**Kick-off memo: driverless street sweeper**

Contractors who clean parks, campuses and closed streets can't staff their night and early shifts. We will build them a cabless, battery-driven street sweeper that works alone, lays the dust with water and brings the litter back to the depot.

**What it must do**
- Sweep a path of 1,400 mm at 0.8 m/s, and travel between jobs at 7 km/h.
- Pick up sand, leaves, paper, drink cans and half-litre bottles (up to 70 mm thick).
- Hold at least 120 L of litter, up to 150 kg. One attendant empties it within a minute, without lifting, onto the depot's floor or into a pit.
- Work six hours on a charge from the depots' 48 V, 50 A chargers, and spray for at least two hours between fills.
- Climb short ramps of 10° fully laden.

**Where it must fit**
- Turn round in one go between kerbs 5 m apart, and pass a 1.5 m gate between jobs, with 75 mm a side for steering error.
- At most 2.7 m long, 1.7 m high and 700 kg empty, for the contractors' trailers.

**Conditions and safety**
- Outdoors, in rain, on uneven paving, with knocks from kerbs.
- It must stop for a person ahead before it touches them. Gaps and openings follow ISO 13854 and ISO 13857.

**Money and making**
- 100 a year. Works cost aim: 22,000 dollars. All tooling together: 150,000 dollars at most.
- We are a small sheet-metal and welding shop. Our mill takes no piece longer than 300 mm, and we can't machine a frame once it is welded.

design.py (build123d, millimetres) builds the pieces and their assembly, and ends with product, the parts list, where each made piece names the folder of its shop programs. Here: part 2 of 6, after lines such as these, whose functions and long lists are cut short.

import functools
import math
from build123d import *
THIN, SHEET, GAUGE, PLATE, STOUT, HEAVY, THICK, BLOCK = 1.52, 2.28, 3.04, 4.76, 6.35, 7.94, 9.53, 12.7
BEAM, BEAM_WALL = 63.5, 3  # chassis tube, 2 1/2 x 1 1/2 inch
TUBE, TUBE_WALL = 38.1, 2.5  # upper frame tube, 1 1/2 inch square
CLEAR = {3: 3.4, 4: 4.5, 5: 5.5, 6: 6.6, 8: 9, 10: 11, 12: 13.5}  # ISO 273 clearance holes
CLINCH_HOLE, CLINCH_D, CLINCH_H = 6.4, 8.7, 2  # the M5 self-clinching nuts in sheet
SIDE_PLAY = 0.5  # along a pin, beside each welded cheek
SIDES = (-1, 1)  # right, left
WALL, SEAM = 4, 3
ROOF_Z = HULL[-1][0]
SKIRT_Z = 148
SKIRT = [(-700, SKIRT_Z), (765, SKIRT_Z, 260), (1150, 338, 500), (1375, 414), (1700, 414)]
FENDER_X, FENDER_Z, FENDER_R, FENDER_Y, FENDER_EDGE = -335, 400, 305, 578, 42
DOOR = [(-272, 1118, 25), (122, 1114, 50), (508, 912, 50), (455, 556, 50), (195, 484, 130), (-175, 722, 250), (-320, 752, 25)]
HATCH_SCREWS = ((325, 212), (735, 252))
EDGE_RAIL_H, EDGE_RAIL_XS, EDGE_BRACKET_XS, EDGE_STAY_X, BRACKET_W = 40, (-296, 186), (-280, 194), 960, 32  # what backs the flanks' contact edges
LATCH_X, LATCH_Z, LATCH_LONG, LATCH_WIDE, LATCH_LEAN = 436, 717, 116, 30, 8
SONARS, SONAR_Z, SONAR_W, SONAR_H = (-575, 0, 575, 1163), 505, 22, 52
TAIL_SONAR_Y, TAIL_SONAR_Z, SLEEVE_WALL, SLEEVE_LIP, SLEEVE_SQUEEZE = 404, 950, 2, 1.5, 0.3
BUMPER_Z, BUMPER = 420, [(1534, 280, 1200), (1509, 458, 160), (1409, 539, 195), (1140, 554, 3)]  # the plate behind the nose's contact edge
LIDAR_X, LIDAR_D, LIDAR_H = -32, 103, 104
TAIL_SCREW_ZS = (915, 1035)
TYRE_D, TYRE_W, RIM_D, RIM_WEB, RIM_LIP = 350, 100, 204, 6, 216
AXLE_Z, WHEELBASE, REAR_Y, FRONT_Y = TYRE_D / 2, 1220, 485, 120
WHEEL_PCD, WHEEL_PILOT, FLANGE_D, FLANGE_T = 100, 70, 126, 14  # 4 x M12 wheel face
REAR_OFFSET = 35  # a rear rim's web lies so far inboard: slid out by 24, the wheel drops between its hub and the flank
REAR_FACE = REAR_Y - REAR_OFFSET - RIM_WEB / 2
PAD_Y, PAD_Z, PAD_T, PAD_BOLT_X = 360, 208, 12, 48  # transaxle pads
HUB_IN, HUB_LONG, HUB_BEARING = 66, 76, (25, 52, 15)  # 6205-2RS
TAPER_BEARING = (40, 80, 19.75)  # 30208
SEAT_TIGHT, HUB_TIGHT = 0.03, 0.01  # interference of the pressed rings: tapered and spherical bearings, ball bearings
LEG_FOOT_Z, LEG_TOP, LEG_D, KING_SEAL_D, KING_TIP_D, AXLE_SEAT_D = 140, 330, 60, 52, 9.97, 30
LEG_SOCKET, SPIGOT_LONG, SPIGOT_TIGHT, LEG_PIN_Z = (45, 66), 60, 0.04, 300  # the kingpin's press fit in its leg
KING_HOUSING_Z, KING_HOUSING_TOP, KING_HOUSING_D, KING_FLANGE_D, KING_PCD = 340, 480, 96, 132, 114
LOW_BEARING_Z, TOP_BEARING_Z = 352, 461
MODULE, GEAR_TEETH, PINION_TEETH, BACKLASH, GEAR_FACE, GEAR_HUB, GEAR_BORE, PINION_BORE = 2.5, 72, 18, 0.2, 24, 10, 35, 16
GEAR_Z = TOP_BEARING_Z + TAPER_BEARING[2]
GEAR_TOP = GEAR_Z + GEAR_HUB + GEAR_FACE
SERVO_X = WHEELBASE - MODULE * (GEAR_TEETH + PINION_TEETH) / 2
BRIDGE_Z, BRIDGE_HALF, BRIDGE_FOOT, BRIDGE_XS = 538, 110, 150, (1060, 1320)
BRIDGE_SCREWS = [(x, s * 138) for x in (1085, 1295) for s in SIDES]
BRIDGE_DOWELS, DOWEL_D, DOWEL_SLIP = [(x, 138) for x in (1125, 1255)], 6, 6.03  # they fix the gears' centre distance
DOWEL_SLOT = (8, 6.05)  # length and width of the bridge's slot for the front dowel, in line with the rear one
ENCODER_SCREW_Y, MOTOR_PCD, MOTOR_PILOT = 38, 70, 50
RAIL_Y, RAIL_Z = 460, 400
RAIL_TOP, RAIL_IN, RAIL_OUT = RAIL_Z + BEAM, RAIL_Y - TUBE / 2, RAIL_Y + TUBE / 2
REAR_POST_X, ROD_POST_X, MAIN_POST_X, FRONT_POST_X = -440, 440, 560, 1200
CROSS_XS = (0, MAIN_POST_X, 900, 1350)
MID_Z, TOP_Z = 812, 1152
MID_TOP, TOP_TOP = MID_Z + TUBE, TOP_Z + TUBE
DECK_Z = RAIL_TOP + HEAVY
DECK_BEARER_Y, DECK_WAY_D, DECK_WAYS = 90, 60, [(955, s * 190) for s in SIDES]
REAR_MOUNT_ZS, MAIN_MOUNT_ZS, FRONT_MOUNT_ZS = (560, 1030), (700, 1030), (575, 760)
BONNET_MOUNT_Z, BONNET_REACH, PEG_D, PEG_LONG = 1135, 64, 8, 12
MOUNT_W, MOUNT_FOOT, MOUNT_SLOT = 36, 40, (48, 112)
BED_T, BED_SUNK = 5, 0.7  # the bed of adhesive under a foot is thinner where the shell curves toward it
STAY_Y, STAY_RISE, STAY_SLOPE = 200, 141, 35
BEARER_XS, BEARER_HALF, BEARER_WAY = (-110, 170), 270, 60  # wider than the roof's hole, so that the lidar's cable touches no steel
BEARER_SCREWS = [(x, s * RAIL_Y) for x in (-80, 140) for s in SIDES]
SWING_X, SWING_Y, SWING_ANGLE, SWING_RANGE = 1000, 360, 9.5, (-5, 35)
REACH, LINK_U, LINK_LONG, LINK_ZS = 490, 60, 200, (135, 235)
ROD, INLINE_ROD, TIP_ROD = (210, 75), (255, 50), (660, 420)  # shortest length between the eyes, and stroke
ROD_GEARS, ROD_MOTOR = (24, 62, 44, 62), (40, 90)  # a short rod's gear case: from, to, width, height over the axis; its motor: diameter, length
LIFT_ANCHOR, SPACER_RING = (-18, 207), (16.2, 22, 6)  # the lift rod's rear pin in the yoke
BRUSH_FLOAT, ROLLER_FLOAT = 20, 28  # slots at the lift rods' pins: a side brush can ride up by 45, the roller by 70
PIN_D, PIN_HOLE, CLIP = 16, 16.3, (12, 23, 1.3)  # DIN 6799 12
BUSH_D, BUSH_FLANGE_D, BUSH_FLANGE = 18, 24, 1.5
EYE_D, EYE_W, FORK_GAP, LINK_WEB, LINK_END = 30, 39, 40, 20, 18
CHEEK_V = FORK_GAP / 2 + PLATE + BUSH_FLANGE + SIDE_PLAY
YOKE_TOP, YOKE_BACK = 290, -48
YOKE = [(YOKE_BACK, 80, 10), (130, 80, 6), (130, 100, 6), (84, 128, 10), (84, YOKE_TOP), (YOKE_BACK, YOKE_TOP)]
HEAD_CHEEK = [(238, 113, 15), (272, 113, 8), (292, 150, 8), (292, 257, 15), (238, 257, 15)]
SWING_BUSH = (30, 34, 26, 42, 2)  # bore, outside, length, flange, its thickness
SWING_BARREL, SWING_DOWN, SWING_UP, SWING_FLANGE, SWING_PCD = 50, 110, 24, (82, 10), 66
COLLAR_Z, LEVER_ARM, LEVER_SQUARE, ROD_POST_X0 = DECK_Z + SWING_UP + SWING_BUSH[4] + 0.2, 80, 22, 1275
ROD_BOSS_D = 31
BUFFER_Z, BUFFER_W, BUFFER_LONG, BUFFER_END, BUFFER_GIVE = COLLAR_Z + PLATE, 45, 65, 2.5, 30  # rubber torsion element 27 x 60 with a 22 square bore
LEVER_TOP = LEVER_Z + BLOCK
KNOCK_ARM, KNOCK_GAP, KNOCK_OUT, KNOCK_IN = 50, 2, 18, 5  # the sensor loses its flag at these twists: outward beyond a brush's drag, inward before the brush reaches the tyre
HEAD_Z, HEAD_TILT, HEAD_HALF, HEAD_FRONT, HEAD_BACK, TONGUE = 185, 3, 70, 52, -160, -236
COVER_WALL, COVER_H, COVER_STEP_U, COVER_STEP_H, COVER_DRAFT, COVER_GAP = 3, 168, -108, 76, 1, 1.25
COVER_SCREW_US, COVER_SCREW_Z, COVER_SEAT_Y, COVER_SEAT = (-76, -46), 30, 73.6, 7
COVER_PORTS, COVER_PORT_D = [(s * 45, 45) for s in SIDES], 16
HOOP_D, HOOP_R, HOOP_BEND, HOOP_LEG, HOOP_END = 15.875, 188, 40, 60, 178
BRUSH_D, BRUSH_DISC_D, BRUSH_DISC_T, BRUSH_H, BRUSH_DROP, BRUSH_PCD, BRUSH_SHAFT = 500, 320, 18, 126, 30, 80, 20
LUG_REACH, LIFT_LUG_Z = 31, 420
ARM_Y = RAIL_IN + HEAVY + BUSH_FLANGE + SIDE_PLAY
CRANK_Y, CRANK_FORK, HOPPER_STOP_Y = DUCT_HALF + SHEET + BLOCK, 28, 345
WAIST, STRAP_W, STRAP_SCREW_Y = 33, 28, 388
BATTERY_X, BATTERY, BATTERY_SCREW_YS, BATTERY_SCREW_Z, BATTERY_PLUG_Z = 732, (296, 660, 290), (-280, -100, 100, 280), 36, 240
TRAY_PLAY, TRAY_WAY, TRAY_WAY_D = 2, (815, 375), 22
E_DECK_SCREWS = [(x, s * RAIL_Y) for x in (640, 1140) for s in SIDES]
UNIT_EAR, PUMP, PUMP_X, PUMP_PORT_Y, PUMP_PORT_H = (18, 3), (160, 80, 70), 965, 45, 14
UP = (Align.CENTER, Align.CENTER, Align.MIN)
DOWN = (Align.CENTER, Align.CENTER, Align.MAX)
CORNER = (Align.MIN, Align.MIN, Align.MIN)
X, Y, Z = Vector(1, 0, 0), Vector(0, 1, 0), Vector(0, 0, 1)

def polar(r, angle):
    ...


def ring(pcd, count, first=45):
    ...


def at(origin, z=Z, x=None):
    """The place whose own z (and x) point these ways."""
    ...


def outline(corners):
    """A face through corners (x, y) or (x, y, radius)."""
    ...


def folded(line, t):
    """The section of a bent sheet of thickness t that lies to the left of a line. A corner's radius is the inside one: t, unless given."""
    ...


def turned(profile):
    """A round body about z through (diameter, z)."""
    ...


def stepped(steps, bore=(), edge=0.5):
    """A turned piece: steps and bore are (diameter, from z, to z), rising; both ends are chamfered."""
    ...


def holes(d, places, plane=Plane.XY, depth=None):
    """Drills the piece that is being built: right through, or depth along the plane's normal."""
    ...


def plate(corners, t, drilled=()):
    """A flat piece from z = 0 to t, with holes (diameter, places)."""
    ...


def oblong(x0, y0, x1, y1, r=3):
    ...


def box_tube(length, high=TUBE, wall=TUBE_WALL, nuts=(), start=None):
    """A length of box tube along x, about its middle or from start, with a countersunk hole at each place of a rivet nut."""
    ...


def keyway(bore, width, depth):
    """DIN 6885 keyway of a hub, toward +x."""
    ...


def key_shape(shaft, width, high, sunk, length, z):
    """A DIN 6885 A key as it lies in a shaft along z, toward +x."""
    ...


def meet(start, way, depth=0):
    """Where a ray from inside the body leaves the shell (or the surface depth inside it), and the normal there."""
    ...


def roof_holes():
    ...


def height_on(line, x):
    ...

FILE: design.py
def oval(grow, z0, z1):
    """A sonar's hole in the shell, grown by so much a side."""
    with BuildPart() as part:
        with BuildSketch(Plane.XY.offset(z0)):
            SlotOverall(SONAR_H + 2 * grow, SONAR_W + 2 * grow, rotation=90)
        extrude(amount=z1 - z0)
    return part.part


def make_sonar():
    """Its head lies on the lip of its sleeve."""
    with BuildPart() as part:
        add(oval(-SLEEVE_WALL, -22, SLEEVE_LIP))
        add(oval(0, SLEEVE_LIP, SLEEVE_LIP + 2.5))
        fillet(part.edges().group_by(Axis.Z)[-1], 1.5)
        holes(14, [(0, s * 13) for s in SIDES], Plane.XY.offset(SLEEVE_LIP + 1.5), 5)
    return part.part


def make_sonar_sleeve():
    """It seals the hole, takes up its scatter, and keeps the shell's ringing from the sensor."""
    with BuildPart() as part:
        add(oval(SLEEVE_SQUEEZE, -18, 0))
        add(oval(SLEEVE_LIP, 0, SLEEVE_LIP))
        add(oval(-SLEEVE_WALL - 0.1, -18, SLEEVE_LIP), mode=Mode.SUBTRACT)
    return part.part


def sonar_place(start, way):
    """The sleeve's lip lies on the highest point of the skin round the hole."""
    start, across = Vector(start), way.cross(Z)
    rim = [(0, s * (SONAR_H / 2 + SLEEVE_LIP)) for s in SIDES] + [(s * (SONAR_W / 2 + SLEEVE_LIP), t * (SONAR_H - SONAR_W) / 2) for s in SIDES for t in SIDES]
    return at(start + way * max((meet(start + across * a + Z * b, way)[0] - start).dot(way) for a, b in rim), way, across)


def make_stop_button():
    return turned([(0, -40), (22, -40), (22, 0.1), (29, 0.1), (29, 10), (40, 12), (40, 20, 4), (20, 26, 20), (0, 26)])


def panel_fitting(d, collar, high):
    return turned([(0, -36), (d, -36), (d, 0), (collar, 0), (collar, high, 3), (0, high)])


def make_charge_socket():
    return panel_fitting(44, 70, 22)


def make_isolator():
    with BuildPart() as part:
        add(panel_fitting(22, 50, 10))
        Box(12, 48, 28, align=UP)
    return part.part


def make_reset_button():
    return panel_fitting(22, 29, 10)


def make_hopper_switch():
    """The hopper moves only while its key is held over; the key comes out in the middle."""
    with BuildPart() as part:
        add(panel_fitting(22, 29, 14))
        with Locations((0, 0, 14)):
            Box(2, 9, 16, mode=Mode.SUBTRACT)
    return part.part


def make_brake_release():
    """Unlocked by its key and held out, it keeps the traction brake off by a Bowden cable. It has no catch, and springs back when let go."""
    with BuildPart() as part:
        add(panel_fitting(22, 30, 8))
        Cylinder(9, 39, align=UP)
        with Locations((0, 0, 30)):
            Cylinder(7, 56, rotation=(90, 0, 0))
        with Locations((0, 0, 39)):
            Box(2, 9, 16, mode=Mode.SUBTRACT)
    return part.part


def make_water_inlet():
    with BuildPart() as part:
        add(panel_fitting(32, 56, 16))
        Cylinder(10, 100, mode=Mode.SUBTRACT)
    return part.part


def ring_nut(d, outside, high):
    return stepped([(outside, 0, high)], [(d, 0, high)])


# ---------------------------------------------------------------- what holds the shell
def bracket_blank(long):
    """Its foot is bonded to the shell at z = 0; its leg lies on a post at x = 0."""
    with BuildPart() as part:
        with BuildSketch(Plane.XZ):
            add(folded([(MOUNT_FOOT, 0), (0, 0), (0, -long - 14)], GAUGE))
        extrude(amount=MOUNT_W / 2, both=True)
    return part.part


def make_panel_bracket():
    with BuildPart() as part:
        add(bracket_blank(MOUNT_SLOT[1]))
        with BuildSketch(Plane.YZ):
            with Locations((0, -sum(MOUNT_SLOT) / 2)):
                SlotCenterToCenter(MOUNT_SLOT[1] - MOUNT_SLOT[0], CLEAR[6], rotation=90)
        extrude(amount=GAUGE, mode=Mode.SUBTRACT)
    return part.part


def make_bonnet_bracket():
    """A star knob draws it back against the main post."""
    with BuildPart() as part:
        add(bracket_blank(BONNET_REACH))
        holes(CLINCH_HOLE, [(0, -BONNET_REACH)], Plane.YZ)
    return part.part


def bedded(gaps):
    """How far a foot stands out, whose corners are so far from the shell, with its pad pressed home."""
    return min(gaps) + (max(gaps) - min(gaps)) / 4 - BED_T + BED_SUNK


def mount(side, post_x, facing, z, reach=None):
    """The places of a panel bracket on the front (1) or rear (-1) face of a post, and of its screw."""
    screw = Vector(post_x + facing * TUBE / 2, side * RAIL_Y, z)
    out = Y * side
    for _ in range(4):
        normal = meet(screw + X * facing * MOUNT_FOOT / 2, out, WALL)[1]
        out = Vector(0, normal.Y, normal.Z).normalized()
    corners = [screw + X * facing * a + out.cross(X) * b * MOUNT_W / 2 for a in (2 * GAUGE, MOUNT_FOOT) for b in SIDES]
    reach = reach or bedded([(meet(c, out, WALL)[0] - c).length for c in corners])
    return at(screw + out * reach, out, X * facing), at(screw + X * facing * GAUGE, X * facing)


def make_bonnet_stay():
    """It hangs on a peg in the front bar. With its two knobs out, the bonnet slides forward off the pegs and lifts away."""
    with BuildPart() as part:
        with BuildSketch(Plane.XZ):
            add(folded([(0, -MOUNT_FOOT - STAY_RISE - 14), (0, 0), polar(MOUNT_FOOT + 6, 180 - STAY_SLOPE)], GAUGE))
        extrude(amount=MOUNT_W / 2, both=True)
        holes(PEG_D + 0.4, [(0, -MOUNT_FOOT - STAY_RISE)], Plane.YZ)
    return part.part


def make_stay_peg():
    with BuildPart() as part:
        add(turned([(0, -10), (6, -10), (6, 0), (PEG_D, 0), (PEG_D, PEG_LONG - 4), (PEG_D - 3, PEG_LONG), (0, PEG_LONG)]))
        add(hexagon(3, 4, PEG_LONG - 3.5), mode=Mode.SUBTRACT)
    return part.part


def stay_place(side):
    return Location((FRONT_POST_X + TUBE / 2 + GAUGE, side * STAY_Y, MID_Z + TUBE / 2 + MOUNT_FOOT + STAY_RISE))


def make_bonding_pad():
    return plate(oblong(2 * GAUGE, -MOUNT_W / 2, MOUNT_FOOT, MOUNT_W / 2), BED_T)


def outrigger(y, low):
    """Welded to the outside of a rail (y = 0), it reaches out to y and down."""
    out, bend = y - RAIL_OUT - HEAVY, 1.5 * HEAVY
    with BuildPart() as part:
        with BuildSketch(Plane.YZ):
            add(folded([(0, RAIL_TOP - 8), (0, RAIL_Z - 5, bend), (out, RAIL_Z - 5, bend), (out, low)], HEAVY))
        extrude(amount=BRACKET_W / 2, both=True)
    return part.part


def make_hatch_bracket():
    """The rails behind the contact edge bear on it; either hatch screw finds a thread in it."""
    with BuildPart() as part:
        add(outrigger(FENDER_Y - WALL - PLATE, SKIRT_Z + 6))
        holes(8, [(0, z) for _, z in HATCH_SCREWS], Plane.XZ)
    return part.part


def make_edge_stay():
    """It backs the flank's rising edge ahead of the hatch."""
    return outrigger(FENDER_Y - WALL, math.ceil(height_on(SKIRT, EDGE_STAY_X + BRACKET_W / 2)) + 2)


def make_bumper_plate():
    """Welded to the chassis' front and sides, it follows the inside of the nose, so that a push on the contact edge there goes into the chassis."""
    front = CROSS_XS[-1] + TUBE / 2
    half = [*BUMPER, (BUMPER[-1][0], RAIL_OUT), (front, RAIL_OUT), (front, RAIL_OUT + 2), (front + 64, RAIL_OUT + 2, 8), (front + 64, RAIL_IN - 2, 8), (front, RAIL_IN - 2)]
    with BuildPart() as part:
        with BuildSketch():
            add(outline(half + [(c[0], -c[1], *c[2:]) for c in half[::-1]]))
            with Locations((front + 72, 0)):
                with GridLocations(0, 160, 1, 5):
                    RectangleRounded(94, 120, 25, mode=Mode.SUBTRACT)
        extrude(amount=PLATE)
    return part.part


HINGE_ZS, HINGE_BACK, HINGE_SPAN, HINGE_FOOT, HINGE_BED, GOOSENECK, DOOR_OPEN = (812, 1058), 32, 248, 10, 4, (44, 52), 95
HINGE_IN, LEAF_TURN = HINGE_BED + GAUGE + HINGE_FOOT, -2  # behind the door the flank turns in toward the tail
LEAF_SCREWS, ARM_SCREWS = ([(x, s * 8) for s in SIDES] for x in (-24, 70))
HINGE_POST = oblong(-34, -20, 18, HINGE_SPAN + 20)
DOOR_STILE = [(42, -30, 3), (136, -30, 10), (136, 100, 10), (96, 140, 10), (96, HINGE_SPAN + 27, 10), (42, HINGE_SPAN + 27, 3)]
BRACE_XS, BRACE_BED_X, BRACE_Z, BRACE_W, BRACE_H, BRACE_BED = (-275, 450), -190, 865, 36, 24, 7.6
CHECK_XS, CHECK_RISE, CHECK_REACH, CHECK_LUG_HALF, CHECK_TUBE, CHECK_SHOULDER = (176, 456), 73, 32, 12, 256, (8, 10)  # the door check's pins lie so far ahead of the hinges
LOCK_X, KEEPER = -42, (56, 44)


@functools.cache
def door_plane(side):
    """The plane that meets the inside of a door at the heights of its hinges. Own x runs forward, own z out."""
    low, high = (meet((0, 0, z), Y * side, WALL)[0] for z in HINGE_ZS)
    return Plane(low, X, X.cross(high - low) * -side)


def on_door(side, x, z, depth):
    plane = door_plane(side)
    return plane.origin + X * x + plane.y_dir * (z - plane.origin.Z) / plane.y_dir.Z - plane.z_dir * depth


def hinge_places(side):
    """A door's two hinges. Own z runs along the axis, own x forward, own y into the body."""
    (x0, z0, _), (x1, z1, _) = DOOR[-1], DOOR[0]
    low, high = (on_door(side, x0 + (x1 - x0) * (z - z0) / (z1 - z0) - HINGE_BACK, z, HINGE_IN) for z in HINGE_ZS)
    up = (high - low).normalized()
    return [at(low + up * rise, up * -side, door_plane(side).z_dir.cross(up * side)) for rise in (0, HINGE_SPAN)]


def by_hinges(side, depth, t, turn=0):
    """The place of a flat piece, t thick, that lies depth inside the skin: own x runs forward from the lower hinge, own y up the axis."""
    return hinge_places(side)[0] * Rot(0, 0, turn) * Pos(0, depth - HINGE_IN + t * (side < 0), 0) * Rot(-90 * side, 0, 0)


def make_hinge_leaf():
    with BuildPart() as part:
        with Locations((-34, -HINGE_FOOT, -16)):
            Box(48, 3, 32, align=CORNER)
        for z in (-12, 8):
            with BuildSketch(Plane.XY.offset(z)):
                add(outline([(-14, -HINGE_FOOT), (14, -HINGE_FOOT), (14, -3, 2), (4, 8, 6), (-8, 8, 6)]))
            extrude(amount=4)
        Cylinder(3, 20)
        holes(CLEAR[5], LEAF_SCREWS, Plane.XZ)
    return part.part


def make_hinge_arm():
    inner, outer = GOOSENECK
    with BuildPart() as part:
        with BuildSketch():
            Circle(outer)
            Circle(inner, mode=Mode.SUBTRACT)
            Polygon((0, 0), polar(80, 100), polar(80, 45), (70, 1 - HINGE_FOOT), (0, 1 - HINGE_FOOT), align=None, mode=Mode.INTERSECT)
            Rectangle(outer - 1, 8, rotation=100, align=(Align.MIN, Align.CENTER))
            Circle(6.5)
            Circle(3.05, mode=Mode.SUBTRACT)
        extrude(amount=7.9, both=True)
        with Locations((inner - 2, -HINGE_FOOT, -16)):
            Box(38, 3, 32, align=CORNER)
        holes(CLEAR[5], ARM_SCREWS, Plane.XZ)
    return part.part


def hinge_plate(corners, screws):
    return plate(corners, GAUGE, [(5, [(x, rise + z) for rise in (0, HINGE_SPAN) for x, z in screws])])


def make_hinge_post():
    """Bonded inside the flank over its whole face, it takes the screws of both leaves."""
    return hinge_plate(HINGE_POST, LEAF_SCREWS)


def make_hinge_pad():
    return plate(HINGE_POST, HINGE_BED)


def make_door_stile():
    """With the brace that is welded onto it, it is the door's frame; it takes the screws of both hinge arms."""
    return hinge_plate(DOOR_STILE, ARM_SCREWS)


def make_stile_bed():
    return plate(DOOR_STILE, HINGE_BED)


def brace_place(side):
    """Own z points out of the door; own x is the robot's."""
    return at(on_door(side, 0, BRACE_Z, HINGE_BED + GAUGE), door_plane(side).z_dir, X)


def make_door_brace():
    """A channel that keeps the door flat, and takes a push on it to the check and the hinges."""
    half = BRACE_W / 2
    with BuildPart() as part:
        with BuildSketch(Plane.YZ.offset(BRACE_XS[0])):
            add(folded([(half, -BRACE_H), (half, 0), (-half, 0), (-half, -BRACE_H)], SHEET))
        extrude(amount=BRACE_XS[1] - BRACE_XS[0])
    return part.part


def make_brace_bed():
    return plate(oblong(BRACE_BED_X, 2 * SHEET - BRACE_W / 2, BRACE_XS[1], BRACE_W / 2 - 2 * SHEET), BRACE_BED)


def check_lugs(side):
    """The door check's lugs on the waist rail and in the brace. Own z runs up the hinges' axis, own y out to the pin."""
    lower = hinge_places(side)[0] * Pos(0, 0, -side * CHECK_RISE)
    up, ahead = lower.z_axis.direction * -side, lower.x_axis.direction
    nearest = min(abs((lower * Pos(CHECK_XS[1] + s * CHECK_LUG_HALF, 0, -side * z)).position.Y) for s in SIDES for z in (0, STOUT))
    roots = (lower * Pos(CHECK_XS[1], (nearest - RAIL_OUT) / abs(lower.y_axis.direction.Y))).position, (lower * Pos(CHECK_XS[0], SHEET - HINGE_FOOT)).position
    return [at(root, up, ahead * side * way) for root, way in zip(roots, (1, -1))]


def check_eyes(side):
    return [(lug * Pos(0, CHECK_REACH, STOUT + CHECK_SHOULDER[1] / 2)).position for lug in check_lugs(side)]


def check_open():
    """The length between the check's eyes with the door wide open."""
    (fixed, moving), axis = check_eyes(-1), hinge_places(-1)[0].z_axis
    return ((moving - axis.position).rotate(axis, -DOOR_OPEN) - (fixed - axis.position)).length


def make_check_lug():
    half, tip = CHECK_LUG_HALF, CHECK_REACH + CHECK_LUG_HALF
    return plate([(-half, 0), (half, 0), (half, tip, half - 1), (-half, tip, half - 1)], STOUT, [(6, [(0, CHECK_REACH)])])


def check_part(profile):
    """An eye about z, and a round body along x."""
    with BuildPart() as part:
        Cylinder(8, CHECK_SHOULDER[1] - 0.5)
        with Locations(at((0, 0, 0), X)):
            add(turned(profile))
        holes(CHECK_SHOULDER[0] + 0.1, [(0, 0)])
    return part.part


def make_door_check():
    """A telescopic stay. The head of its rod meets the end of this tube, and so stops the door; the hinges have no stop."""
    return check_part([(0, 0), (8, 0), (8, 20), (12, 20), (12, CHECK_TUBE + 6), (6.1, CHECK_TUBE + 6), (6.1, CHECK_TUBE), (10, CHECK_TUBE), (10, 24), (0, 24)])


def make_check_rod():
    head = CHECK_TUBE - check_open()
    return check_part([(0, head - 6), (9.9, head - 6), (9.9, head), (6, head), (6, 0), (0, 0)])


def latch_place(side):
    point, normal = meet((LATCH_X, 0, LATCH_Z), Y * side)
    lean = Vector(polar(1, 90 - LATCH_LEAN)[0], 0, polar(1, 90 - LATCH_LEAN)[1])
    return at(point + normal * 0.3, normal, lean - normal * lean.dot(normal))


def keeper_place(side):
    lock = (latch_place(side) * Pos(LOCK_X, side * 52)).position
    point, normal = meet((lock.X, 0, lock.Z), Y * side, WALL)
    return at(point - normal * 0.08, -normal, latch_place(side).y_axis.direction.cross(normal).cross(normal))


def make_latch():
    with BuildPart() as part:
        with BuildSketch():
            SlotOverall(LATCH_LONG, LATCH_WIDE)
        extrude(amount=4)
        fillet(part.edges().group_by(Axis.Z)[-1], 2)
        with BuildSketch():
            SlotOverall(LATCH_LONG - 10, LATCH_WIDE - 8)
        extrude(amount=-7)
        with BuildSketch(Plane.XY.offset(2)):
            with Locations((12, 0)):
                SlotOverall(78, 18)
                SlotOverall(74, 14, mode=Mode.SUBTRACT)
        extrude(amount=3, mode=Mode.SUBTRACT)
        holes(14.1, [(LOCK_X, 0)])
    return part.part


CAM_Z = -WALL - GAUGE - 1.2


def make_latch_barrel():
    with BuildPart() as part:
        add(turned([(0, CAM_Z), (14, CAM_Z), (14, 4.1), (18, 4.1), (18, 5.5), (0, 5.5)]))
        with Locations((0, 0, CAM_Z)):
            Box(8, 8, 2.8, align=DOWN)
        holes(5, [(0, 0)], Plane.XY.offset(CAM_Z - 3), 10)
        with Locations((0, 0, 5.5)):
            Box(2, 10, 4, mode=Mode.SUBTRACT)
    return part.part


def make_latch_cam():
    with BuildPart() as part:
        with BuildSketch(Plane.XY.offset(CAM_Z)):
            with Locations((15, 0)):
                SlotOverall(48, 18)
            Rectangle(8.1, 8.1, mode=Mode.SUBTRACT)
        extrude(amount=-3)
    return part.part


def make_keeper():
    return plate(oblong(-KEEPER[0] / 2, -KEEPER[1] / 2, KEEPER[0] / 2, KEEPER[1] / 2, 5), GAUGE)


# ================================================================ chassis and upper frame
POST_HALF = TUBE / 2


def make_rail():
    return box_tube(CROSS_XS[-1] - REAR_POST_X + TUBE, BEAM, BEAM_WALL, start=REAR_POST_X - POST_HALF)


def make_cross_member():
    return box_tube(2 * RAIL_IN, BEAM, BEAM_WALL)


NUT_FACES = {  # where along a tube its rivet nuts sit, and the way that each one faces
    "Rear post": [(z, Y) for z in REAR_MOUNT_ZS], "Main post": [(z, Y) for z in MAIN_MOUNT_ZS], "Front post": [(z, Y * s) for z in FRONT_MOUNT_ZS for s in SIDES],
    "Top rail": [(x, Z) for x, y in BEARER_SCREWS if y > 0], "Deck rail": [(x, Z) for x, y in E_DECK_SCREWS if y > 0], "Tank bar": [(s * STRAP_SCREW_Y, Z) for s in SIDES],
    "Front bar": [(s * STAY_Y, -Y) for s in SIDES], "Upright": [(z, -Y) for z in TAIL_SCREW_ZS]}


def nut_seats(tube):
    return [at(X * x + way * POST_HALF, way) for x, way in NUT_FACES[tube]]


def make_deck_bearer():
    """Two of them flank the kingpin's housing, and take its moment off the deck."""
    return box_tube(CROSS_XS[3] - CROSS_XS[2] - TUBE, BEAM, BEAM_WALL, start=CROSS_XS[2] + POST_HALF)


def post(top, nuts=()):
    """A post lies along its own x, which is the robot's z."""
    return box_tube(top - RAIL_TOP, nuts=nuts, start=RAIL_TOP)


def make_rear_post():
    return post(TOP_TOP, nut_seats("Rear post"))


def make_main_post():
    with BuildPart() as part:
        add(post(TOP_TOP, nut_seats("Main post")))
        holes(CLEAR[5], [(BONNET_MOUNT_Z, 0)], Plane.XZ)
    return part.part


def make_front_post():
    return post(MID_TOP, nut_seats("Front post"))


def make_rod_post():
    return post(MID_Z)


def side_bar(x0, x1, nuts=()):
    return box_tube(x1 - x0 - TUBE, nuts=nuts, start=x0 + POST_HALF)


def make_waist_rail():
    return side_bar(REAR_POST_X, MAIN_POST_X)


def make_top_rail():
    return side_bar(REAR_POST_X, MAIN_POST_X, nut_seats("Top rail"))


def make_deck_rail():
    return side_bar(MAIN_POST_X, FRONT_POST_X, nut_seats("Deck rail"))


def make_cross_bar():
    return box_tube(2 * RAIL_IN)


def make_tank_bar():
    return box_tube(2 * RAIL_IN, nuts=nut_seats("Tank bar"))


def make_front_bar():
    return box_tube(2 * RAIL_IN, nuts=nut_seats("Front bar"))


def make_upright():
    return box_tube(TOP_Z - MID_TOP, nuts=nut_seats("Upright"), start=MID_TOP)


def tube_plug(high, wall):
    """It closes the end of a box tube, which lies below z = 0. Its ribs are drawn as pressed flat."""
    with BuildPart() as part:
        add(plate(oblong(-POST_HALF, -high / 2, POST_HALF, high / 2, 2 * wall), 3))
        with BuildSketch():
            RectangleRounded(TUBE - 2 * wall, high - 2 * wall, wall)
            Rectangle(TUBE - 2 * wall - 5, high - 2 * wall - 5, mode=Mode.SUBTRACT)
        extrude(amount=-12)
    return part.part

def make_axle_leg():
    return box_tube(RAIL_Z - PAD_Z - PAD_T - BLOCK, BEAM, BEAM_WALL, start=PAD_Z + PAD_T + BLOCK)


def make_axle_foot():
    return plate(oblong(-66, -45, 66, 45, 8), BLOCK, [(12, [(s * PAD_BOLT_X, 0) for s in SIDES]), (14, [(0, 0)])])


def swing_screws(side):
    return [(SWING_X + x, side * SWING_Y + y) for x, y in ring(SWING_PCD, 4)]


def pump_screws():
    return [(PUMP_X - y, x) for x, y in unit_screws(PUMP)]


def make_front_deck():
    return plate(oblong(CROSS_XS[2], -RAIL_IN + 8, CROSS_XS[3], RAIL_IN - 8, 10), HEAVY, [
        (KING_HOUSING_D + 0.2, [(WHEELBASE, 0)]), (CLEAR[8], [(WHEELBASE + x, y) for x, y in ring(KING_PCD, 6, 0)]),
        (SWING_BARREL + 0.4, [(SWING_X, s * SWING_Y) for s in SIDES]), (8, [*BRIDGE_SCREWS, *swing_screws(-1), *swing_screws(1)]),
        (5, pump_screws()), (DOWEL_D, BRIDGE_DOWELS), (DECK_WAY_D, DECK_WAYS)])


def make_battery_tray():
    """A channel from rail to rail; the battery slides out of it to the right, and is screwed to its rear flange."""
    rear, front = BATTERY_X - BATTERY[0] / 2 - SHEET, BATTERY_X + BATTERY[0] / 2 + TRAY_PLAY + SHEET
    with BuildPart() as part:
        with BuildSketch(Plane.XZ):
            add(folded([(rear, 60), (rear, 0), (front, 0), (front, 60)], SHEET))
        extrude(amount=RAIL_Y, both=True)
        holes(CLEAR[8], [(y, SHEET + BATTERY_SCREW_Z) for y in BATTERY_SCREW_YS], Plane.YZ.offset(rear - 1), 10)
        holes(TRAY_WAY_D, [TRAY_WAY])
    return part.part


def make_roof_bearer():
    top = ROOF_Z - WALL - SHEET
    with BuildPart() as part:
        with BuildSketch(Plane.YZ.offset(BEARER_XS[0])):
            half = [(BEARER_HALF, top), (RAIL_IN - 4, TOP_TOP), (RAIL_OUT, TOP_TOP)]
            add(folded([(-y, z) for y, z in half[::-1]] + half, SHEET))
        extrude(amount=BEARER_XS[1] - BEARER_XS[0])
        for d, places in (*roof_holes(), (CLEAR[6], BEARER_SCREWS), (BEARER_WAY, [(LIDAR_X, 0)])):
            holes(d, places)
    return part.part


def make_lug():
    """Welded on at x = 0; two of them make the fork for a push rod's eye."""
    return plate([(0, -17), (LUG_REACH + 17, -17, 16), (LUG_REACH + 17, 17, 16), (0, 17)], THICK, [(PIN_HOLE, [(LUG_REACH, 0)])])


def make_float_lug():
    """The roller's rod bears on the near end of its slot, and so sets only how low the roller can sink."""
    tip = LUG_REACH + ROLLER_FLOAT + 17
    with BuildPart() as part:
        with BuildSketch():
            add(outline([(0, -17), (tip, -17, 16), (tip, 17, 16), (0, 17)]))
            with Locations((LUG_REACH + ROLLER_FLOAT / 2, 0)):
                SlotCenterToCenter(ROLLER_FLOAT, PIN_HOLE, mode=Mode.SUBTRACT)
        extrude(amount=THICK)
    return part.part


def pin(grip, tip=4):
    """A headed pin along -z, with a groove for its DIN 6799 clip."""
    clip = -grip - SIDE_PLAY
    return stepped([(PIN_D - 0.05, clip - 1.5 - tip, clip - 1.5), (CLIP[0], clip - 1.5, clip), (PIN_D - 0.05, clip, 0), (22, 0, 4)], edge=0.8)


LINK_GRIP, ROD_GRIP, ARM_GRIP, CRANK_GRIP = 2 * (CHEEK_V + PLATE), FORK_GAP + 2 * THICK, ARM_Y + HEAVY - RAIL_IN, SHEET + BLOCK + CRANK_FORK + PLATE


def make_link_pin():
    return pin(LINK_GRIP)


def make_rod_pin():
    return pin(ROD_GRIP)


def make_crank_pin():
    return pin(CRANK_GRIP)


def make_hinge_pin():
    """It bears in both sides of the hopper's fork; its clip lies behind the outer one."""
    return pin(PLATE, CRANK_FORK + BLOCK - 3)


def make_arm_pin():
    return pin(ARM_GRIP)


# ================================================================ wheels and steering
def make_tyre():
    half, grooves = TYRE_W / 2, [(TYRE_D - dip, z + dz) for z in (-24, 0, 24) for dip, dz in ((0, -3.5), (12, -2), (12, 2), (0, 3.5))]
    return turned([(RIM_D, -half + 6), (RIM_LIP, -half + 6), (RIM_D + 50, -half, 50), (TYRE_D, -half, 16), *grooves, (TYRE_D, half, 16), (RIM_D + 50, half, 50), (RIM_LIP, half - 6), (RIM_D, half - 6)])


def rim(inboard):
    half, web = TYRE_W / 2 - 6, RIM_WEB / 2
    inner, outer = ([(WHEEL_PILOT, s * web - inboard), (RIM_D - 6, s * web - inboard, 4 if s * inboard < 0 else 8), (RIM_D - 6, s * (half + 3), 3), (RIM_LIP, s * (half + 3)), (RIM_LIP, s * half), (RIM_D, s * half)]
                    for s in SIDES)
    with BuildPart() as part:
        add(turned(inner + outer[::-1]))
        holes(CLEAR[12], ring(WHEEL_PCD, 4))
    return part.part


def make_rim():
    return rim(0)


def make_rear_rim():
    """Each of its bolts is reached under the skirt, as the jacked wheel is turned."""
    return rim(REAR_OFFSET)


TRACTION_MOTOR = (150, 15)


def make_transaxle():
    """Differential, 25:1 gear case, motor and brake, about the rear axle."""
    with BuildPart() as part:
        with BuildSketch(Plane.XZ):
            Circle(95)
            with Locations(TRACTION_MOTOR):
                Circle(80)
            make_hull()
        extrude(amount=55, both=True)
        fillet(part.edges().filter_by(Plane.XZ), 12)
        with BuildSketch(Plane.XZ):
            Circle(31)
        extrude(amount=REAR_FACE - 22, both=True)
        with Locations(at((TRACTION_MOTOR[0], 50, TRACTION_MOTOR[1]), Y)):
            add(turned([(0, 0), (150, 0), (150, 205, 8), (116, 205), (116, 255, 6), (0, 255)]))
        with Locations((TRACTION_MOTOR[0], 160, TRACTION_MOTOR[1] + 70)):
            Box(70, 80, 30, align=UP)
        with Locations(*[(0, s * PAD_Y, PAD_Z - AXLE_Z) for s in SIDES]):
            Box(130, 60, PAD_T, align=UP)
            Box(50, 60, 20, align=DOWN)
        holes(CLEAR[12], [(t * PAD_BOLT_X, s * PAD_Y) for s in SIDES for t in SIDES])
        holes(30.1, [(0, 0)], Plane.XZ)
    return part.part


def make_half_shaft():
    with BuildPart() as part:
        add(stepped([(30, 27 - REAR_FACE, -21.9), (44, -21.9, -FLANGE_T), (FLANGE_D, -FLANGE_T, 0), (WHEEL_PILOT - 0.2, 0, 9)]))
        holes(12, ring(WHEEL_PCD, 4))
    return part.part


HUB_FACE = FRONT_Y - RIM_WEB / 2 - HUB_IN


def make_wheel_hub():
    barrel, (_, seat, wide) = WHEEL_PILOT - 0.2, HUB_BEARING
    with BuildPart() as part:
        add(stepped([(barrel, 0, HUB_FACE - FLANGE_T), (FLANGE_D, HUB_FACE - FLANGE_T, HUB_FACE), (barrel, HUB_FACE, HUB_LONG)],
                    [(seat - HUB_TIGHT, 0, wide), (46, wide, HUB_LONG - wide), (seat - HUB_TIGHT, HUB_LONG - wide, HUB_LONG)]))
        holes(12, ring(WHEEL_PCD, 4))
    return part.part


def raceway(play):
    """The outside of a 6205's inner ring with its row of balls."""
    wide = HUB_BEARING[2]
    return [(d + 2 * play, wide / 2 + z) for d, z in ((33.5, -wide / 2), (33.5, -4 - play), (45, -4 - play), (45, 4 + play), (33.5, 4 + play), (33.5, wide / 2))]


def make_hub_bearing_inner():
    return turned([(HUB_BEARING[0], 0), *raceway(0), (HUB_BEARING[0], HUB_BEARING[2])])


def make_hub_bearing_outer():
    return turned([(HUB_BEARING[1], 0), *raceway(0.03), (HUB_BEARING[1], HUB_BEARING[2])])


def make_hub_spacer():
    return stepped([(31, 0, HUB_LONG - 2 * HUB_BEARING[2])], [(25.5, 0, HUB_LONG - 2 * HUB_BEARING[2])], 0.3)


AXLE_SEAT_END = HUB_IN + HUB_LONG - 0.5
AXLE_THREAD = (AXLE_SEAT_END + 2, AXLE_SEAT_END + 14)  # M20 x 1 for a self-locking shaft nut


def make_front_axle():
    half = [(HUB_BEARING[0], HUB_IN, AXLE_SEAT_END), (18.4, AXLE_SEAT_END, AXLE_THREAD[0]), (20, *AXLE_THREAD)]
    return stepped([(d, -b, -a) for d, a, b in half[::-1]] + [(AXLE_SEAT_D + 0.04, -HUB_IN, HUB_IN)] + half, edge=0.8)


KING_THREAD = (GEAR_TOP + 1.5, GEAR_TOP + 14)  # M30 x 1.5 for a self-locking shaft nut
GEAR_KEY = (GEAR_BORE, 10, 8, 5, 28, GEAR_Z + 16.5)


def make_kingpin():
    """It stands at its height in the robot. The upper cone slides, so that the nut sets the preload."""
    bore, _, wide = TAPER_BEARING
    with BuildPart() as part:
        add(stepped([(LEG_SOCKET[0] + SPIGOT_TIGHT, LEG_TOP - SPIGOT_LONG, LEG_TOP), (KING_SEAL_D, LEG_TOP, LOW_BEARING_Z), (bore + SEAT_TIGHT, LOW_BEARING_Z, LOW_BEARING_Z + wide),
                     (bore - 0.02, LOW_BEARING_Z + wide + 3, GEAR_Z - 1), (GEAR_BORE - 0.06, GEAR_Z - 1, GEAR_TOP - 1.5), (27.7, GEAR_TOP - 1.5, KING_THREAD[0]), (30, *KING_THREAD),
                     (KING_TIP_D, KING_THREAD[1], BRIDGE_Z + 28)], edge=1))
        add(key_shape(*GEAR_KEY), mode=Mode.SUBTRACT)
        holes(8, [(0, LEG_PIN_Z)], Plane.YZ)
    return part.part


def make_steering_leg():
    """The kingpin is pressed into it up to its shoulder. The fit's 41 MPa carry the bending, of which one wheel's whole load takes 10;
    a cross pin, in the plane that doesn't bend, carries the steering torque."""
    d, deep = LEG_SOCKET
    with BuildPart() as part:
        add(stepped([(LEG_D, LEG_FOOT_Z, LEG_TOP)], edge=1))
        add(turned([(0, LEG_TOP - deep), (d, LEG_TOP - deep), (d, LEG_TOP - 1), (d + 2, LEG_TOP), (0, LEG_TOP)]), mode=Mode.SUBTRACT)
        holes(AXLE_SEAT_D, [(0, AXLE_Z)], Plane.XZ)
        holes(8, [(0, LEG_PIN_Z)], Plane.YZ)
    return part.part


def make_king_housing():
    seat, wide = TAPER_BEARING[1:]
    with BuildPart() as part:
        add(stepped([(KING_HOUSING_D, KING_HOUSING_Z, RAIL_TOP - FLANGE_T), (KING_FLANGE_D, RAIL_TOP - FLANGE_T, RAIL_TOP), (KING_HOUSING_D, RAIL_TOP, KING_HOUSING_TOP)],
                    [(seat - SEAT_TIGHT, KING_HOUSING_Z, LOW_BEARING_Z + wide), (72, LOW_BEARING_Z + wide, TOP_BEARING_Z), (seat - SEAT_TIGHT, TOP_BEARING_Z, KING_HOUSING_TOP)], 0.8))
        holes(8, ring(KING_PCD, 6, 0))
    return part.part


def make_taper_cone():
    bore, _, wide = TAPER_BEARING
    return turned([(bore, 0, 1), (58, 0), (58, 2), (72, 2), (64, wide - 1.75), (bore, wide - 1.75, 1)])


def make_taper_cup():
    _, outside, wide = TAPER_BEARING
    return turned([(71.2, 3.75), (outside, 3.75, 1), (outside, wide, 1), (63.2, wide)])


def make_king_seal():
    return turned([(KING_SEAL_D, 0), (TAPER_BEARING[1], 0), (TAPER_BEARING[1], 8), (76, 8), (76, 2), (58, 2), (56, 7), (KING_SEAL_D, 7)])


def spur(teeth):
    """An involute wheel of 20 degrees with a tooth on +x."""
    pitch, press = MODULE * teeth / 2, math.radians(20)
    base, root, tip = pitch * math.cos(press), pitch - 1.25 * MODULE, pitch + MODULE

    def half(r):
        roll = math.acos(min(base / r, 1))
        return math.degrees((math.pi * MODULE / 2 - BACKLASH) / (2 * pitch) + math.tan(press) - press - math.tan(roll) + roll)

    low = max(base, root)
    radii, step = [low + (tip - low) * f for f in (0, 0.12, 0.33, 0.66, 1)], 360 / teeth
    with BuildSketch() as sketch:
        with BuildLine():
            for a in (k * step for k in range(teeth)):
                for s in SIDES:
                    Spline([polar(r, a + s * half(r)) for r in radii])
                    if low > root:
                        Line(polar(root, a + s * half(low)), polar(low, a + s * half(low)))
                ThreePointArc(polar(tip, a - half(tip)), polar(tip, a), polar(tip, a + half(tip)))
                ThreePointArc(polar(root, a + half(low)), polar(root, a + step / 2), polar(root, a + step - half(low)))
        make_face()
    return sketch.sketch


def gear_blank():
    return stepped([(56, 0, GEAR_HUB), (MODULE * (GEAR_TEETH + 2), GEAR_HUB, GEAR_HUB + GEAR_FACE)], [(GEAR_BORE, 0, GEAR_HUB + GEAR_FACE)], (0.5, 0))


def pinion_blank():
    return stepped([(MODULE * (PINION_TEETH + 2), 0, GEAR_FACE + 2), (34, GEAR_FACE + 2, GEAR_FACE + 16)], [(PINION_BORE, 0, GEAR_FACE + 16)], (0, 0.5))


def toothed(teeth, z, face, hub):
    with BuildPart() as part:
        with BuildSketch(Plane.XY.offset(z)):
            add(spur(teeth))
            Circle(hub[1] / 2, mode=Mode.SUBTRACT)
        extrude(amount=face)
        add(stepped([(hub[0], *hub[2:])], [hub[1:]], (0.5, 0) if z else (0, 0.5)))
    return part.part


def make_steering_gear():
    with BuildPart() as part:
        add(toothed(GEAR_TEETH, GEAR_HUB, GEAR_FACE, (56, GEAR_BORE, 0, GEAR_HUB)))
        add(keyway(GEAR_BORE, 10, 3.3), mode=Mode.SUBTRACT)
    return part.part


def make_steering_pinion():
    with BuildPart() as part:
        add(toothed(PINION_TEETH, 0, GEAR_FACE + 2, (34, PINION_BORE, GEAR_FACE + 2, GEAR_FACE + 16)))
        add(keyway(PINION_BORE, 5, 2.3), mode=Mode.SUBTRACT)
        holes(6, [(0, GEAR_FACE + 9)], Plane.YZ, 30)
    return part.part


def bridge_blank():
    with BuildPart() as part:
        with BuildSketch(Plane.YZ.offset(BRIDGE_XS[0])):
            half = [(BRIDGE_HALF, BRIDGE_Z), (BRIDGE_HALF, DECK_Z), (BRIDGE_FOOT, DECK_Z)]
            add(folded([(-y, z) for y, z in half[::-1]] + half, PLATE))
        extrude(amount=BRIDGE_XS[1] - BRIDGE_XS[0])
        holes(CLEAR[8], BRIDGE_SCREWS)
        holes(MOTOR_PILOT + 0.2, [(SERVO_X, 0)])
        holes(CLEAR[6], [(SERVO_X + x, y) for x, y in ring(MOTOR_PCD, 4)])
        holes(14, [(WHEELBASE, 0)])
        holes(4, [(WHEELBASE, s * ENCODER_SCREW_Y) for s in SIDES])
    return part.part


def make_bridge():
    """It stands over the steering gear and carries the servo and the encoder. The rear dowel places it; the front one, in a slot, only keeps it from turning."""
    with BuildPart() as part:
        add(bridge_blank())
        holes(DOWEL_SLIP, BRIDGE_DOWELS[:1])
        with BuildSketch(Plane.XY.offset(DECK_Z)):
            with Locations(BRIDGE_DOWELS[1]):
                SlotOverall(*DOWEL_SLOT)
        extrude(amount=PLATE, mode=Mode.SUBTRACT)
    return part.part


def make_bridge_end():
    """Two of them close the bridge round the gears."""
    return plate(oblong(-BRIDGE_HALF - 2, DECK_Z + 2, BRIDGE_HALF + 2, BRIDGE_Z + 2, 7), SHEET)


def gearmotor(gearbox, motor, shaft):
    """A planetary gearmotor, standing on its face: (diameter, length) of its gearbox and motor. The shaft leaves toward -z."""
    length = gearbox[1] + motor[1]
    with BuildPart() as part:
        add(turned([(shaft + 0.1, -3), (MOTOR_PILOT, -3), (MOTOR_PILOT, 0), (gearbox[0], 0, 1), (gearbox[0], gearbox[1]), (motor[0], gearbox[1]),
                    (motor[0], length, 5), (0, length), (0, 30), (shaft + 0.1, 30)]))
        holes(6, ring(MOTOR_PCD, 4), depth=14)
    return part.part


def motor_shaft(d, length, key, tapped=0):
    with BuildPart() as part:
        add(stepped([(d - 0.02, -length, 29.9)]))
        add(key_shape(d, *key))
        if tapped:
            holes(tapped, [(0, 0)], Plane.XY.offset(-length), 22)
    return part.part


def make_servo():
    return gearmotor((86, 95), (70, 130), PINION_BORE)


def make_servo_shaft():
    return motor_shaft(PINION_BORE, 50, (4.98, 5, 3, 36, -30))


def make_encoder():
    """It rides on the kingpin's tip; a tether with two feet keeps its case from turning."""
    with BuildPart() as part:
        add(turned([(14.1, 13), (58, 13), (58, 48, 3), (0, 48), (0, 30), (14.1, 30)]))
        with Locations(*[Rot(0, 0, a) for a in (0, 180)]):
            with Locations((0, 26, 0)):
                Box(16, 20, 2, align=(Align.CENTER, Align.MIN, Align.MIN))
                Box(16, 1.5, 14, align=(Align.CENTER, Align.MIN, Align.MIN))
        holes(CLEAR[4], [(0, s * ENCODER_SCREW_Y) for s in SIDES])
    return part.part


def make_encoder_shaft():
    with BuildPart() as part:
        add(turned([(10, 1), (24, 1), (24, 12), (14, 12), (14, 29.9), (10, 29.9)]))
        holes(6, [(0, 6.5)], Plane.YZ, 20)
    return part.part


# ================================================================ push rods
def rod_eye(wide=EYE_W, slot=0):
    """With a slot, it is drawn out so far toward -x."""
    with BuildPart() as part:
        with BuildSketch():
            with Locations((-slot / 2, 0)):
                SlotCenterToCenter(slot, EYE_D) if slot else Circle(EYE_D / 2)
        extrude(amount=wide / 2, both=True)
    return part.part


def rod_case(d, length, bar, floor=40):
    """The eye's axis is z, and the rod runs out along +x from a bore that ends at floor."""
    with BuildPart() as part:
        add(rod_eye())
        with Locations(at((0, 0, 0), X)):
            add(turned([(0, 0), (22, 0), (22, 22), (d, 26), (d, length, 3), (bar + 0.1, length), (bar + 0.1, floor), (0, floor)]))
        holes(PIN_D + 0.05, [(0, 0)])
    return part.part


def rod_bar(bar, length, wide=EYE_W, slot=0):
    with BuildPart() as part:
        add(rod_eye(wide, slot))
        with Locations(at((0, 0, 0), -X)):
            Cylinder(bar / 2, length, align=UP)
        with BuildSketch():
            with Locations((-slot / 2, 0)):
                SlotCenterToCenter(slot, PIN_D + 0.05) if slot else Circle((PIN_D + 0.05) / 2)
        extrude(amount=wide, both=True, mode=Mode.SUBTRACT)
    return part.part


def make_push_rod():
    """Its motor lies beside the tube, on a gear case that also holds the driver."""
    (start, end, wide, high), (d, long) = ROD_GEARS, ROD_MOTOR
    with BuildPart() as part:
        add(rod_case(36, ROD[0] - 18, 20, end + 2))
        with BuildSketch(Plane.YZ.offset(start)):
            add(outline(oblong(-wide / 2, -wide / 2, wide / 2, high, 12)))
        extrude(amount=end - start)
        with Locations(at((end, 0, high - wide / 2), X)):
            Cylinder(d / 2, long, align=UP)
    return part.part


def make_push_rod_bar():
    return rod_bar(20, ROD[0] - ROD_GEARS[1] - 4)


def make_lift_rod():
    """Motor, planetary gears and driver lie in line, behind the bar."""
    return rod_case(36, INLINE_ROD[0] - BRUSH_FLOAT - 18, 20, INLINE_ROD[0] - 112)


def make_lift_rod_bar():
    """The head hangs in the far end of its slot, and so rests on the road by its own weight once the rod is run out."""
    return rod_bar(20, 110, slot=BRUSH_FLOAT)


def make_tip_rod():
    with BuildPart() as part:
        add(rod_case(44, TIP_ROD[0] - 50, 25))
        with Locations((45, 18, 0)):
            Box(45, 70, 48, align=(Align.MIN, Align.MIN, Align.CENTER))
        with Locations(at((90, 62, 0), X)):
            Cylinder(24, 140, align=UP)
    return part.part


def make_tip_rod_bar():
    return rod_bar(25, TIP_ROD[0] - 55, CRANK_FORK - 2 * SIDE_PLAY)


# ================================================================ brush arms: own x runs along the arm from the swing axis, own z is the height
def make_yoke_cheek():
    return plate(YOKE, PLATE, [(PIN_HOLE, [LIFT_ANCHOR, *((LINK_U, z) for z in LINK_ZS)]), (10, [(-15, 105)])])


def make_yoke_back():
    return plate(oblong(-CHEEK_V, 90, CHEEK_V, YOKE_TOP - 25, 1), PLATE)


def make_yoke_top():
    return plate(oblong(YOKE_BACK, -CHEEK_V - 13, 84, CHEEK_V + 13, 6), THICK, [(30.3, [(0, 0)])])


SWING_SHOULDER = DECK_Z - SWING_DOWN - SWING_BUSH[4] - 0.2
SWING_TOP = BUFFER_Z + BUFFER_LONG - 0.5


def swing_blank():
    return stepped([(30, YOKE_TOP + 1, YOKE_TOP + THICK), (40, YOKE_TOP + THICK, SWING_SHOULDER), (SWING_BUSH[0] - 0.06, SWING_SHOULDER, SWING_TOP)], edge=0.8)


def make_swing_shaft():
    with BuildPart() as part:
        add(swing_blank())
        with BuildSketch(Plane.XY.offset(COLLAR_Z)):
            Circle(SWING_BUSH[0])
            Rectangle(LEVER_SQUARE, LEVER_SQUARE, mode=Mode.SUBTRACT)
        extrude(amount=SWING_TOP - COLLAR_Z, mode=Mode.SUBTRACT)
        holes(10, [(0, 0)], Plane.XY.offset(SWING_TOP - 22), 22)
    return part.part


def make_swing_housing():
    with BuildPart() as part:
        add(stepped([(SWING_BARREL, -SWING_DOWN, 0), (SWING_FLANGE[0], 0, SWING_FLANGE[1]), (46, SWING_FLANGE[1], SWING_UP)], [(SWING_BUSH[1], -SWING_DOWN, SWING_UP)]))
        holes(CLEAR[8], ring(SWING_PCD, 4))
    return part.part


def make_swing_collar():
    """It carries the arm on the upper bush; its finger is the knock sensor's flag, with the wide side forward. The right one; turned over, the left."""
    behind, ahead = (KNOCK_ARM * math.tan(math.radians(angle)) for angle in (KNOCK_IN, KNOCK_OUT))
    with BuildPart() as part:
        with BuildSketch():
            Circle(SWING_BUSH[3] / 2 + 2)
            add(outline(oblong(-behind, -KNOCK_ARM - 10, ahead, 0)))
            RectangleRounded(LEVER_SQUARE + 0.3, LEVER_SQUARE + 0.3, 1, mode=Mode.SUBTRACT)
        extrude(amount=PLATE)
    return part.part


def make_buffer_core():
    """The inner tube of the rubber torsion element; the four cords round it are left undrawn."""
    with BuildPart() as part:
        add(stepped([(42, 0, BUFFER_END - 0.1), (38, BUFFER_END - 0.1, BUFFER_LONG - BUFFER_END + 0.1), (42, BUFFER_LONG - BUFFER_END + 0.1, BUFFER_LONG)]))
        Box(LEVER_SQUARE + 0.1, LEVER_SQUARE + 0.1, BUFFER_LONG, align=UP, mode=Mode.SUBTRACT)
    return part.part


def make_buffer():
    with BuildPart() as part:
        with BuildSketch(Plane.XY.offset(BUFFER_END)):
            RectangleRounded(BUFFER_W, BUFFER_W, 4)
            Circle(38.1 / 2, mode=Mode.SUBTRACT)
        extrude(amount=BUFFER_LONG - 2 * BUFFER_END)
    return part.part


def make_swing_lever():
    """It sits on the buffer's square housing, and carries the knock sensor opposite its arm."""
    half = [(14, -KNOCK_ARM - 16, 12), (35, -32, 12), (35, 32, 12), (16, LEVER_ARM + 17, 13)]
    with BuildPart() as part:
        with BuildSketch():
            add(outline(half + [(-x, y, r) for x, y, r in half[::-1]]))
            RectangleRounded(BUFFER_W + 0.2, BUFFER_W + 0.2, 3, mode=Mode.SUBTRACT)
        extrude(amount=BLOCK)
        holes(12, [(0, LEVER_ARM)])
        holes(12.5, [(0, -KNOCK_ARM)])
        holes(6, [(0, BLOCK / 2)], Plane.YZ, 50)
    return part.part


def make_knock_sensor():
    """Its face is z = 0."""
    return turned([(0, 0), (12, 0), (12, 40), (9, 40), (9, 48), (0, 48)])


def make_rod_boss():
    """A welded boss with M12 in its top, for a shoulder screw."""
    length = LEVER_TOP - DECK_Z
    with BuildPart() as part:
        add(stepped([(ROD_BOSS_D, 0, length)]))
        holes(12, [(0, 0)], Plane.XY.offset(length - 21), 21)
    return part.part


def make_end_washer():
    return plate(oblong(-18, -18, 18, 18, 17), PLATE, [(CLEAR[10], [(0, 0)])])


def make_link():
    half = FORK_GAP / 2
    with BuildPart() as part:
        with BuildSketch(Plane.YZ.offset(-LINK_END)):
            add(folded([(-half, -LINK_END), (-half, LINK_WEB), (half, LINK_WEB), (half, -LINK_END)], PLATE))
        extrude(amount=LINK_LONG + 2 * LINK_END)
        fillet(part.edges().filter_by(Axis.Y).group_by(Axis.Z)[0], 8)
        holes(BUSH_D, [(0, 0), (LINK_LONG, 0)], Plane.XZ)
    return part.part


def make_head_cheek():
    return plate(HEAD_CHEEK, PLATE, [(PIN_HOLE, [(LINK_U + LINK_LONG, z) for z in LINK_ZS])])


def head_outline(grow=0):
    return [(HEAD_BACK - grow, -HEAD_HALF - grow, 14 + grow), (HEAD_FRONT + grow, -HEAD_HALF - grow, 66 + grow),
            (HEAD_FRONT + grow, HEAD_HALF + grow, 66 + grow), (HEAD_BACK - grow, HEAD_HALF + grow, 14 + grow)]


TAB_X, TAB_W, TAB_Y = sum(COVER_SCREW_US) / 2, 52, HEAD_HALF + 0.5 - STOUT


def make_head_plate():
    """About the brush's axis. Its tongue is welded between the cheeks."""
    with BuildPart() as part:
        with BuildSketch():
            add(outline(head_outline()))
            Rectangle(-TONGUE, 2 * CHEEK_V, align=(Align.MAX, Align.CENTER))
            Circle(MOTOR_PILOT / 2 + 0.15, mode=Mode.SUBTRACT)
            with Locations(*ring(MOTOR_PCD, 4)):
                Circle(CLEAR[6] / 2, mode=Mode.SUBTRACT)
        extrude(amount=THICK)
    return part.part


def make_cover_tab():
    """It stands on the head plate's edge, and takes two of the cover's screws."""
    return plate([(TAB_X - TAB_W / 2, THICK), (TAB_X + TAB_W / 2, THICK), (TAB_X + TAB_W / 2, COVER_SCREW_Z + 12, 4), (TAB_X - TAB_W / 2, COVER_SCREW_Z + 12, 4)], STOUT,
                 [(6, [(u, COVER_SCREW_Z) for u in COVER_SCREW_US])])


def cover_body(wall=0):
    """The motor's tower with a lower step toward the arm, and a flat seat for each washer; with wall, the room inside."""
    grow = COVER_GAP + COVER_WALL - wall
    tower = [(COVER_STEP_U - grow, -HEAD_HALF - grow, 50 + grow), *head_outline(grow)[1:3], (COVER_STEP_U - grow, HEAD_HALF + grow, 50 + grow)]
    with BuildPart() as body:
        for corners, high, edge in ((tower, COVER_H, 20), (head_outline(grow), COVER_STEP_H, 5)):
            with BuildPart() as block:
                with BuildSketch():
                    add(outline(corners))
                extrude(amount=high - wall, taper=COVER_DRAFT)
                fillet(block.edges().group_by(Axis.Z)[-1].filter_by(lambda e: edge > 5 or e.bounding_box().min.X < COVER_STEP_U), edge - wall)
        if not wall:
            with Locations(*[(u, s * (COVER_SEAT_Y + 1), COVER_SCREW_Z - COVER_SEAT) for u in COVER_SCREW_US for s in SIDES]):
                Box(2 * COVER_SEAT, 2, 20, align=UP, mode=Mode.SUBTRACT)
    return body.part


def cover_blank():
    """As moulded, with the notch for the head plate's tongue."""
    with BuildPart() as part:
        add(cover_body())
        add(cover_body(COVER_WALL), mode=Mode.SUBTRACT)
        with BuildSketch():
            with Locations((HEAD_BACK, 0)):
                Rectangle(20, 2 * CHEEK_V + 3)
        extrude(amount=THICK + 0.5, taper=3, mode=Mode.SUBTRACT)
    return part.part


def make_motor_cover():
    with BuildPart() as part:
        add(cover_blank())
        holes(CLEAR[6], [(u, COVER_SCREW_Z) for u in COVER_SCREW_US], Plane.XZ)
        holes(COVER_PORT_D, COVER_PORTS, Plane.YZ.offset(HEAD_BACK - 10), 20)
    return part.part


HOOP_START = 46


def hoop_path():
    """From the head plate straight out, round the front and the outer side of the brush, and back to the plate's tongue."""
    turn = math.degrees(math.asin(HOOP_BEND / (HOOP_R - HOOP_BEND)))
    with BuildLine() as path:
        leg = Line((HOOP_START, 0), (math.sqrt((HOOP_R - HOOP_BEND) ** 2 - HOOP_BEND ** 2), 0))
        knee = JernArc(leg @ 1, leg % 1, HOOP_BEND, 90 + turn)
        JernArc(knee @ 1, knee % 1, HOOP_R, HOOP_LEG + HOOP_END - turn)
    return path.wire()


def make_hoop():
    with BuildPart() as part:
        with BuildSketch(Plane.YZ.offset(HOOP_START)):
            Circle(HOOP_D / 2)
            Circle(HOOP_D / 2 - 2, mode=Mode.SUBTRACT)
        sweep(path=hoop_path())
    return part.part


NOZZLE_U, NOZZLE_Z, NOZZLE_DIP = 128, 34, 35


def nozzle_plane():
    knee = Vector(NOZZLE_U + 22, 0, 0)
    return Plane(knee + Vector(polar(NOZZLE_Z, 90 - NOZZLE_DIP)[0], 0, polar(NOZZLE_Z, 90 - NOZZLE_DIP)[1]), x_dir=Y, z_dir=(polar(1, -NOZZLE_DIP)[0], 0, polar(1, -NOZZLE_DIP)[1]))


def make_nozzle_tab():
    with BuildPart() as part:
        with BuildSketch(Plane.XZ):
            tip = polar(NOZZLE_Z + 14, 90 - NOZZLE_DIP)
            add(folded([(NOZZLE_U - 12, 0), (NOZZLE_U + 22, 0), (NOZZLE_U + 22 + tip[0], tip[1])], GAUGE))
        extrude(amount=15, both=True)
        holes(10.5, [(0, 0)], nozzle_plane())
    return part.part


def make_nozzle():
    with BuildPart() as part:
        with BuildSketch():
            RegularPolygon(8.5, 6, major_radius=False)
        extrude(amount=9)
        add(turned([(0, -28), (7, -28), (7, -14), (10, -14), (10, 0), (14, 0), (14, 22), (8, 30), (0, 30)]))
        Cylinder(1.5, 80, mode=Mode.SUBTRACT)
    return part.part


def make_brush_motor():
    return gearmotor((90, 68), (80, 80), BRUSH_SHAFT)


BRUSH_HUB_H, BRUSH_SHAFT_LONG = 24, THICK + BRUSH_DROP - 0.5


def make_brush_shaft():
    with BuildPart() as part:
        add(motor_shaft(BRUSH_SHAFT, BRUSH_SHAFT_LONG, (5.98, 6, 3.5, 20, 11.5 - BRUSH_SHAFT_LONG), 10))
        with Locations((0, 0, -THICK - BRUSH_DROP + BRUSH_HUB_H)):
            Cylinder(13, BRUSH_DROP + THICK - BRUSH_HUB_H - 3.1, align=UP)
    return part.part


def make_brush_hub():
    with BuildPart() as part:
        add(stepped([(100, 0, 11), (40, 11, BRUSH_HUB_H)], [(BRUSH_SHAFT, 0, BRUSH_HUB_H)]))
        add(keyway(BRUSH_SHAFT, 6, 2.8), mode=Mode.SUBTRACT)
        holes(8, ring(BRUSH_PCD, 3, 60))
    return part.part


def make_brush_disc():
    with BuildPart() as part:
        add(turned([(44, 0), (BRUSH_DISC_D - 16, 0), (BRUSH_DISC_D, -6), (BRUSH_DISC_D, -BRUSH_DISC_T), (44, -BRUSH_DISC_T)]))
        holes(CLEAR[8], ring(BRUSH_PCD, 3, 60))
    return part.part
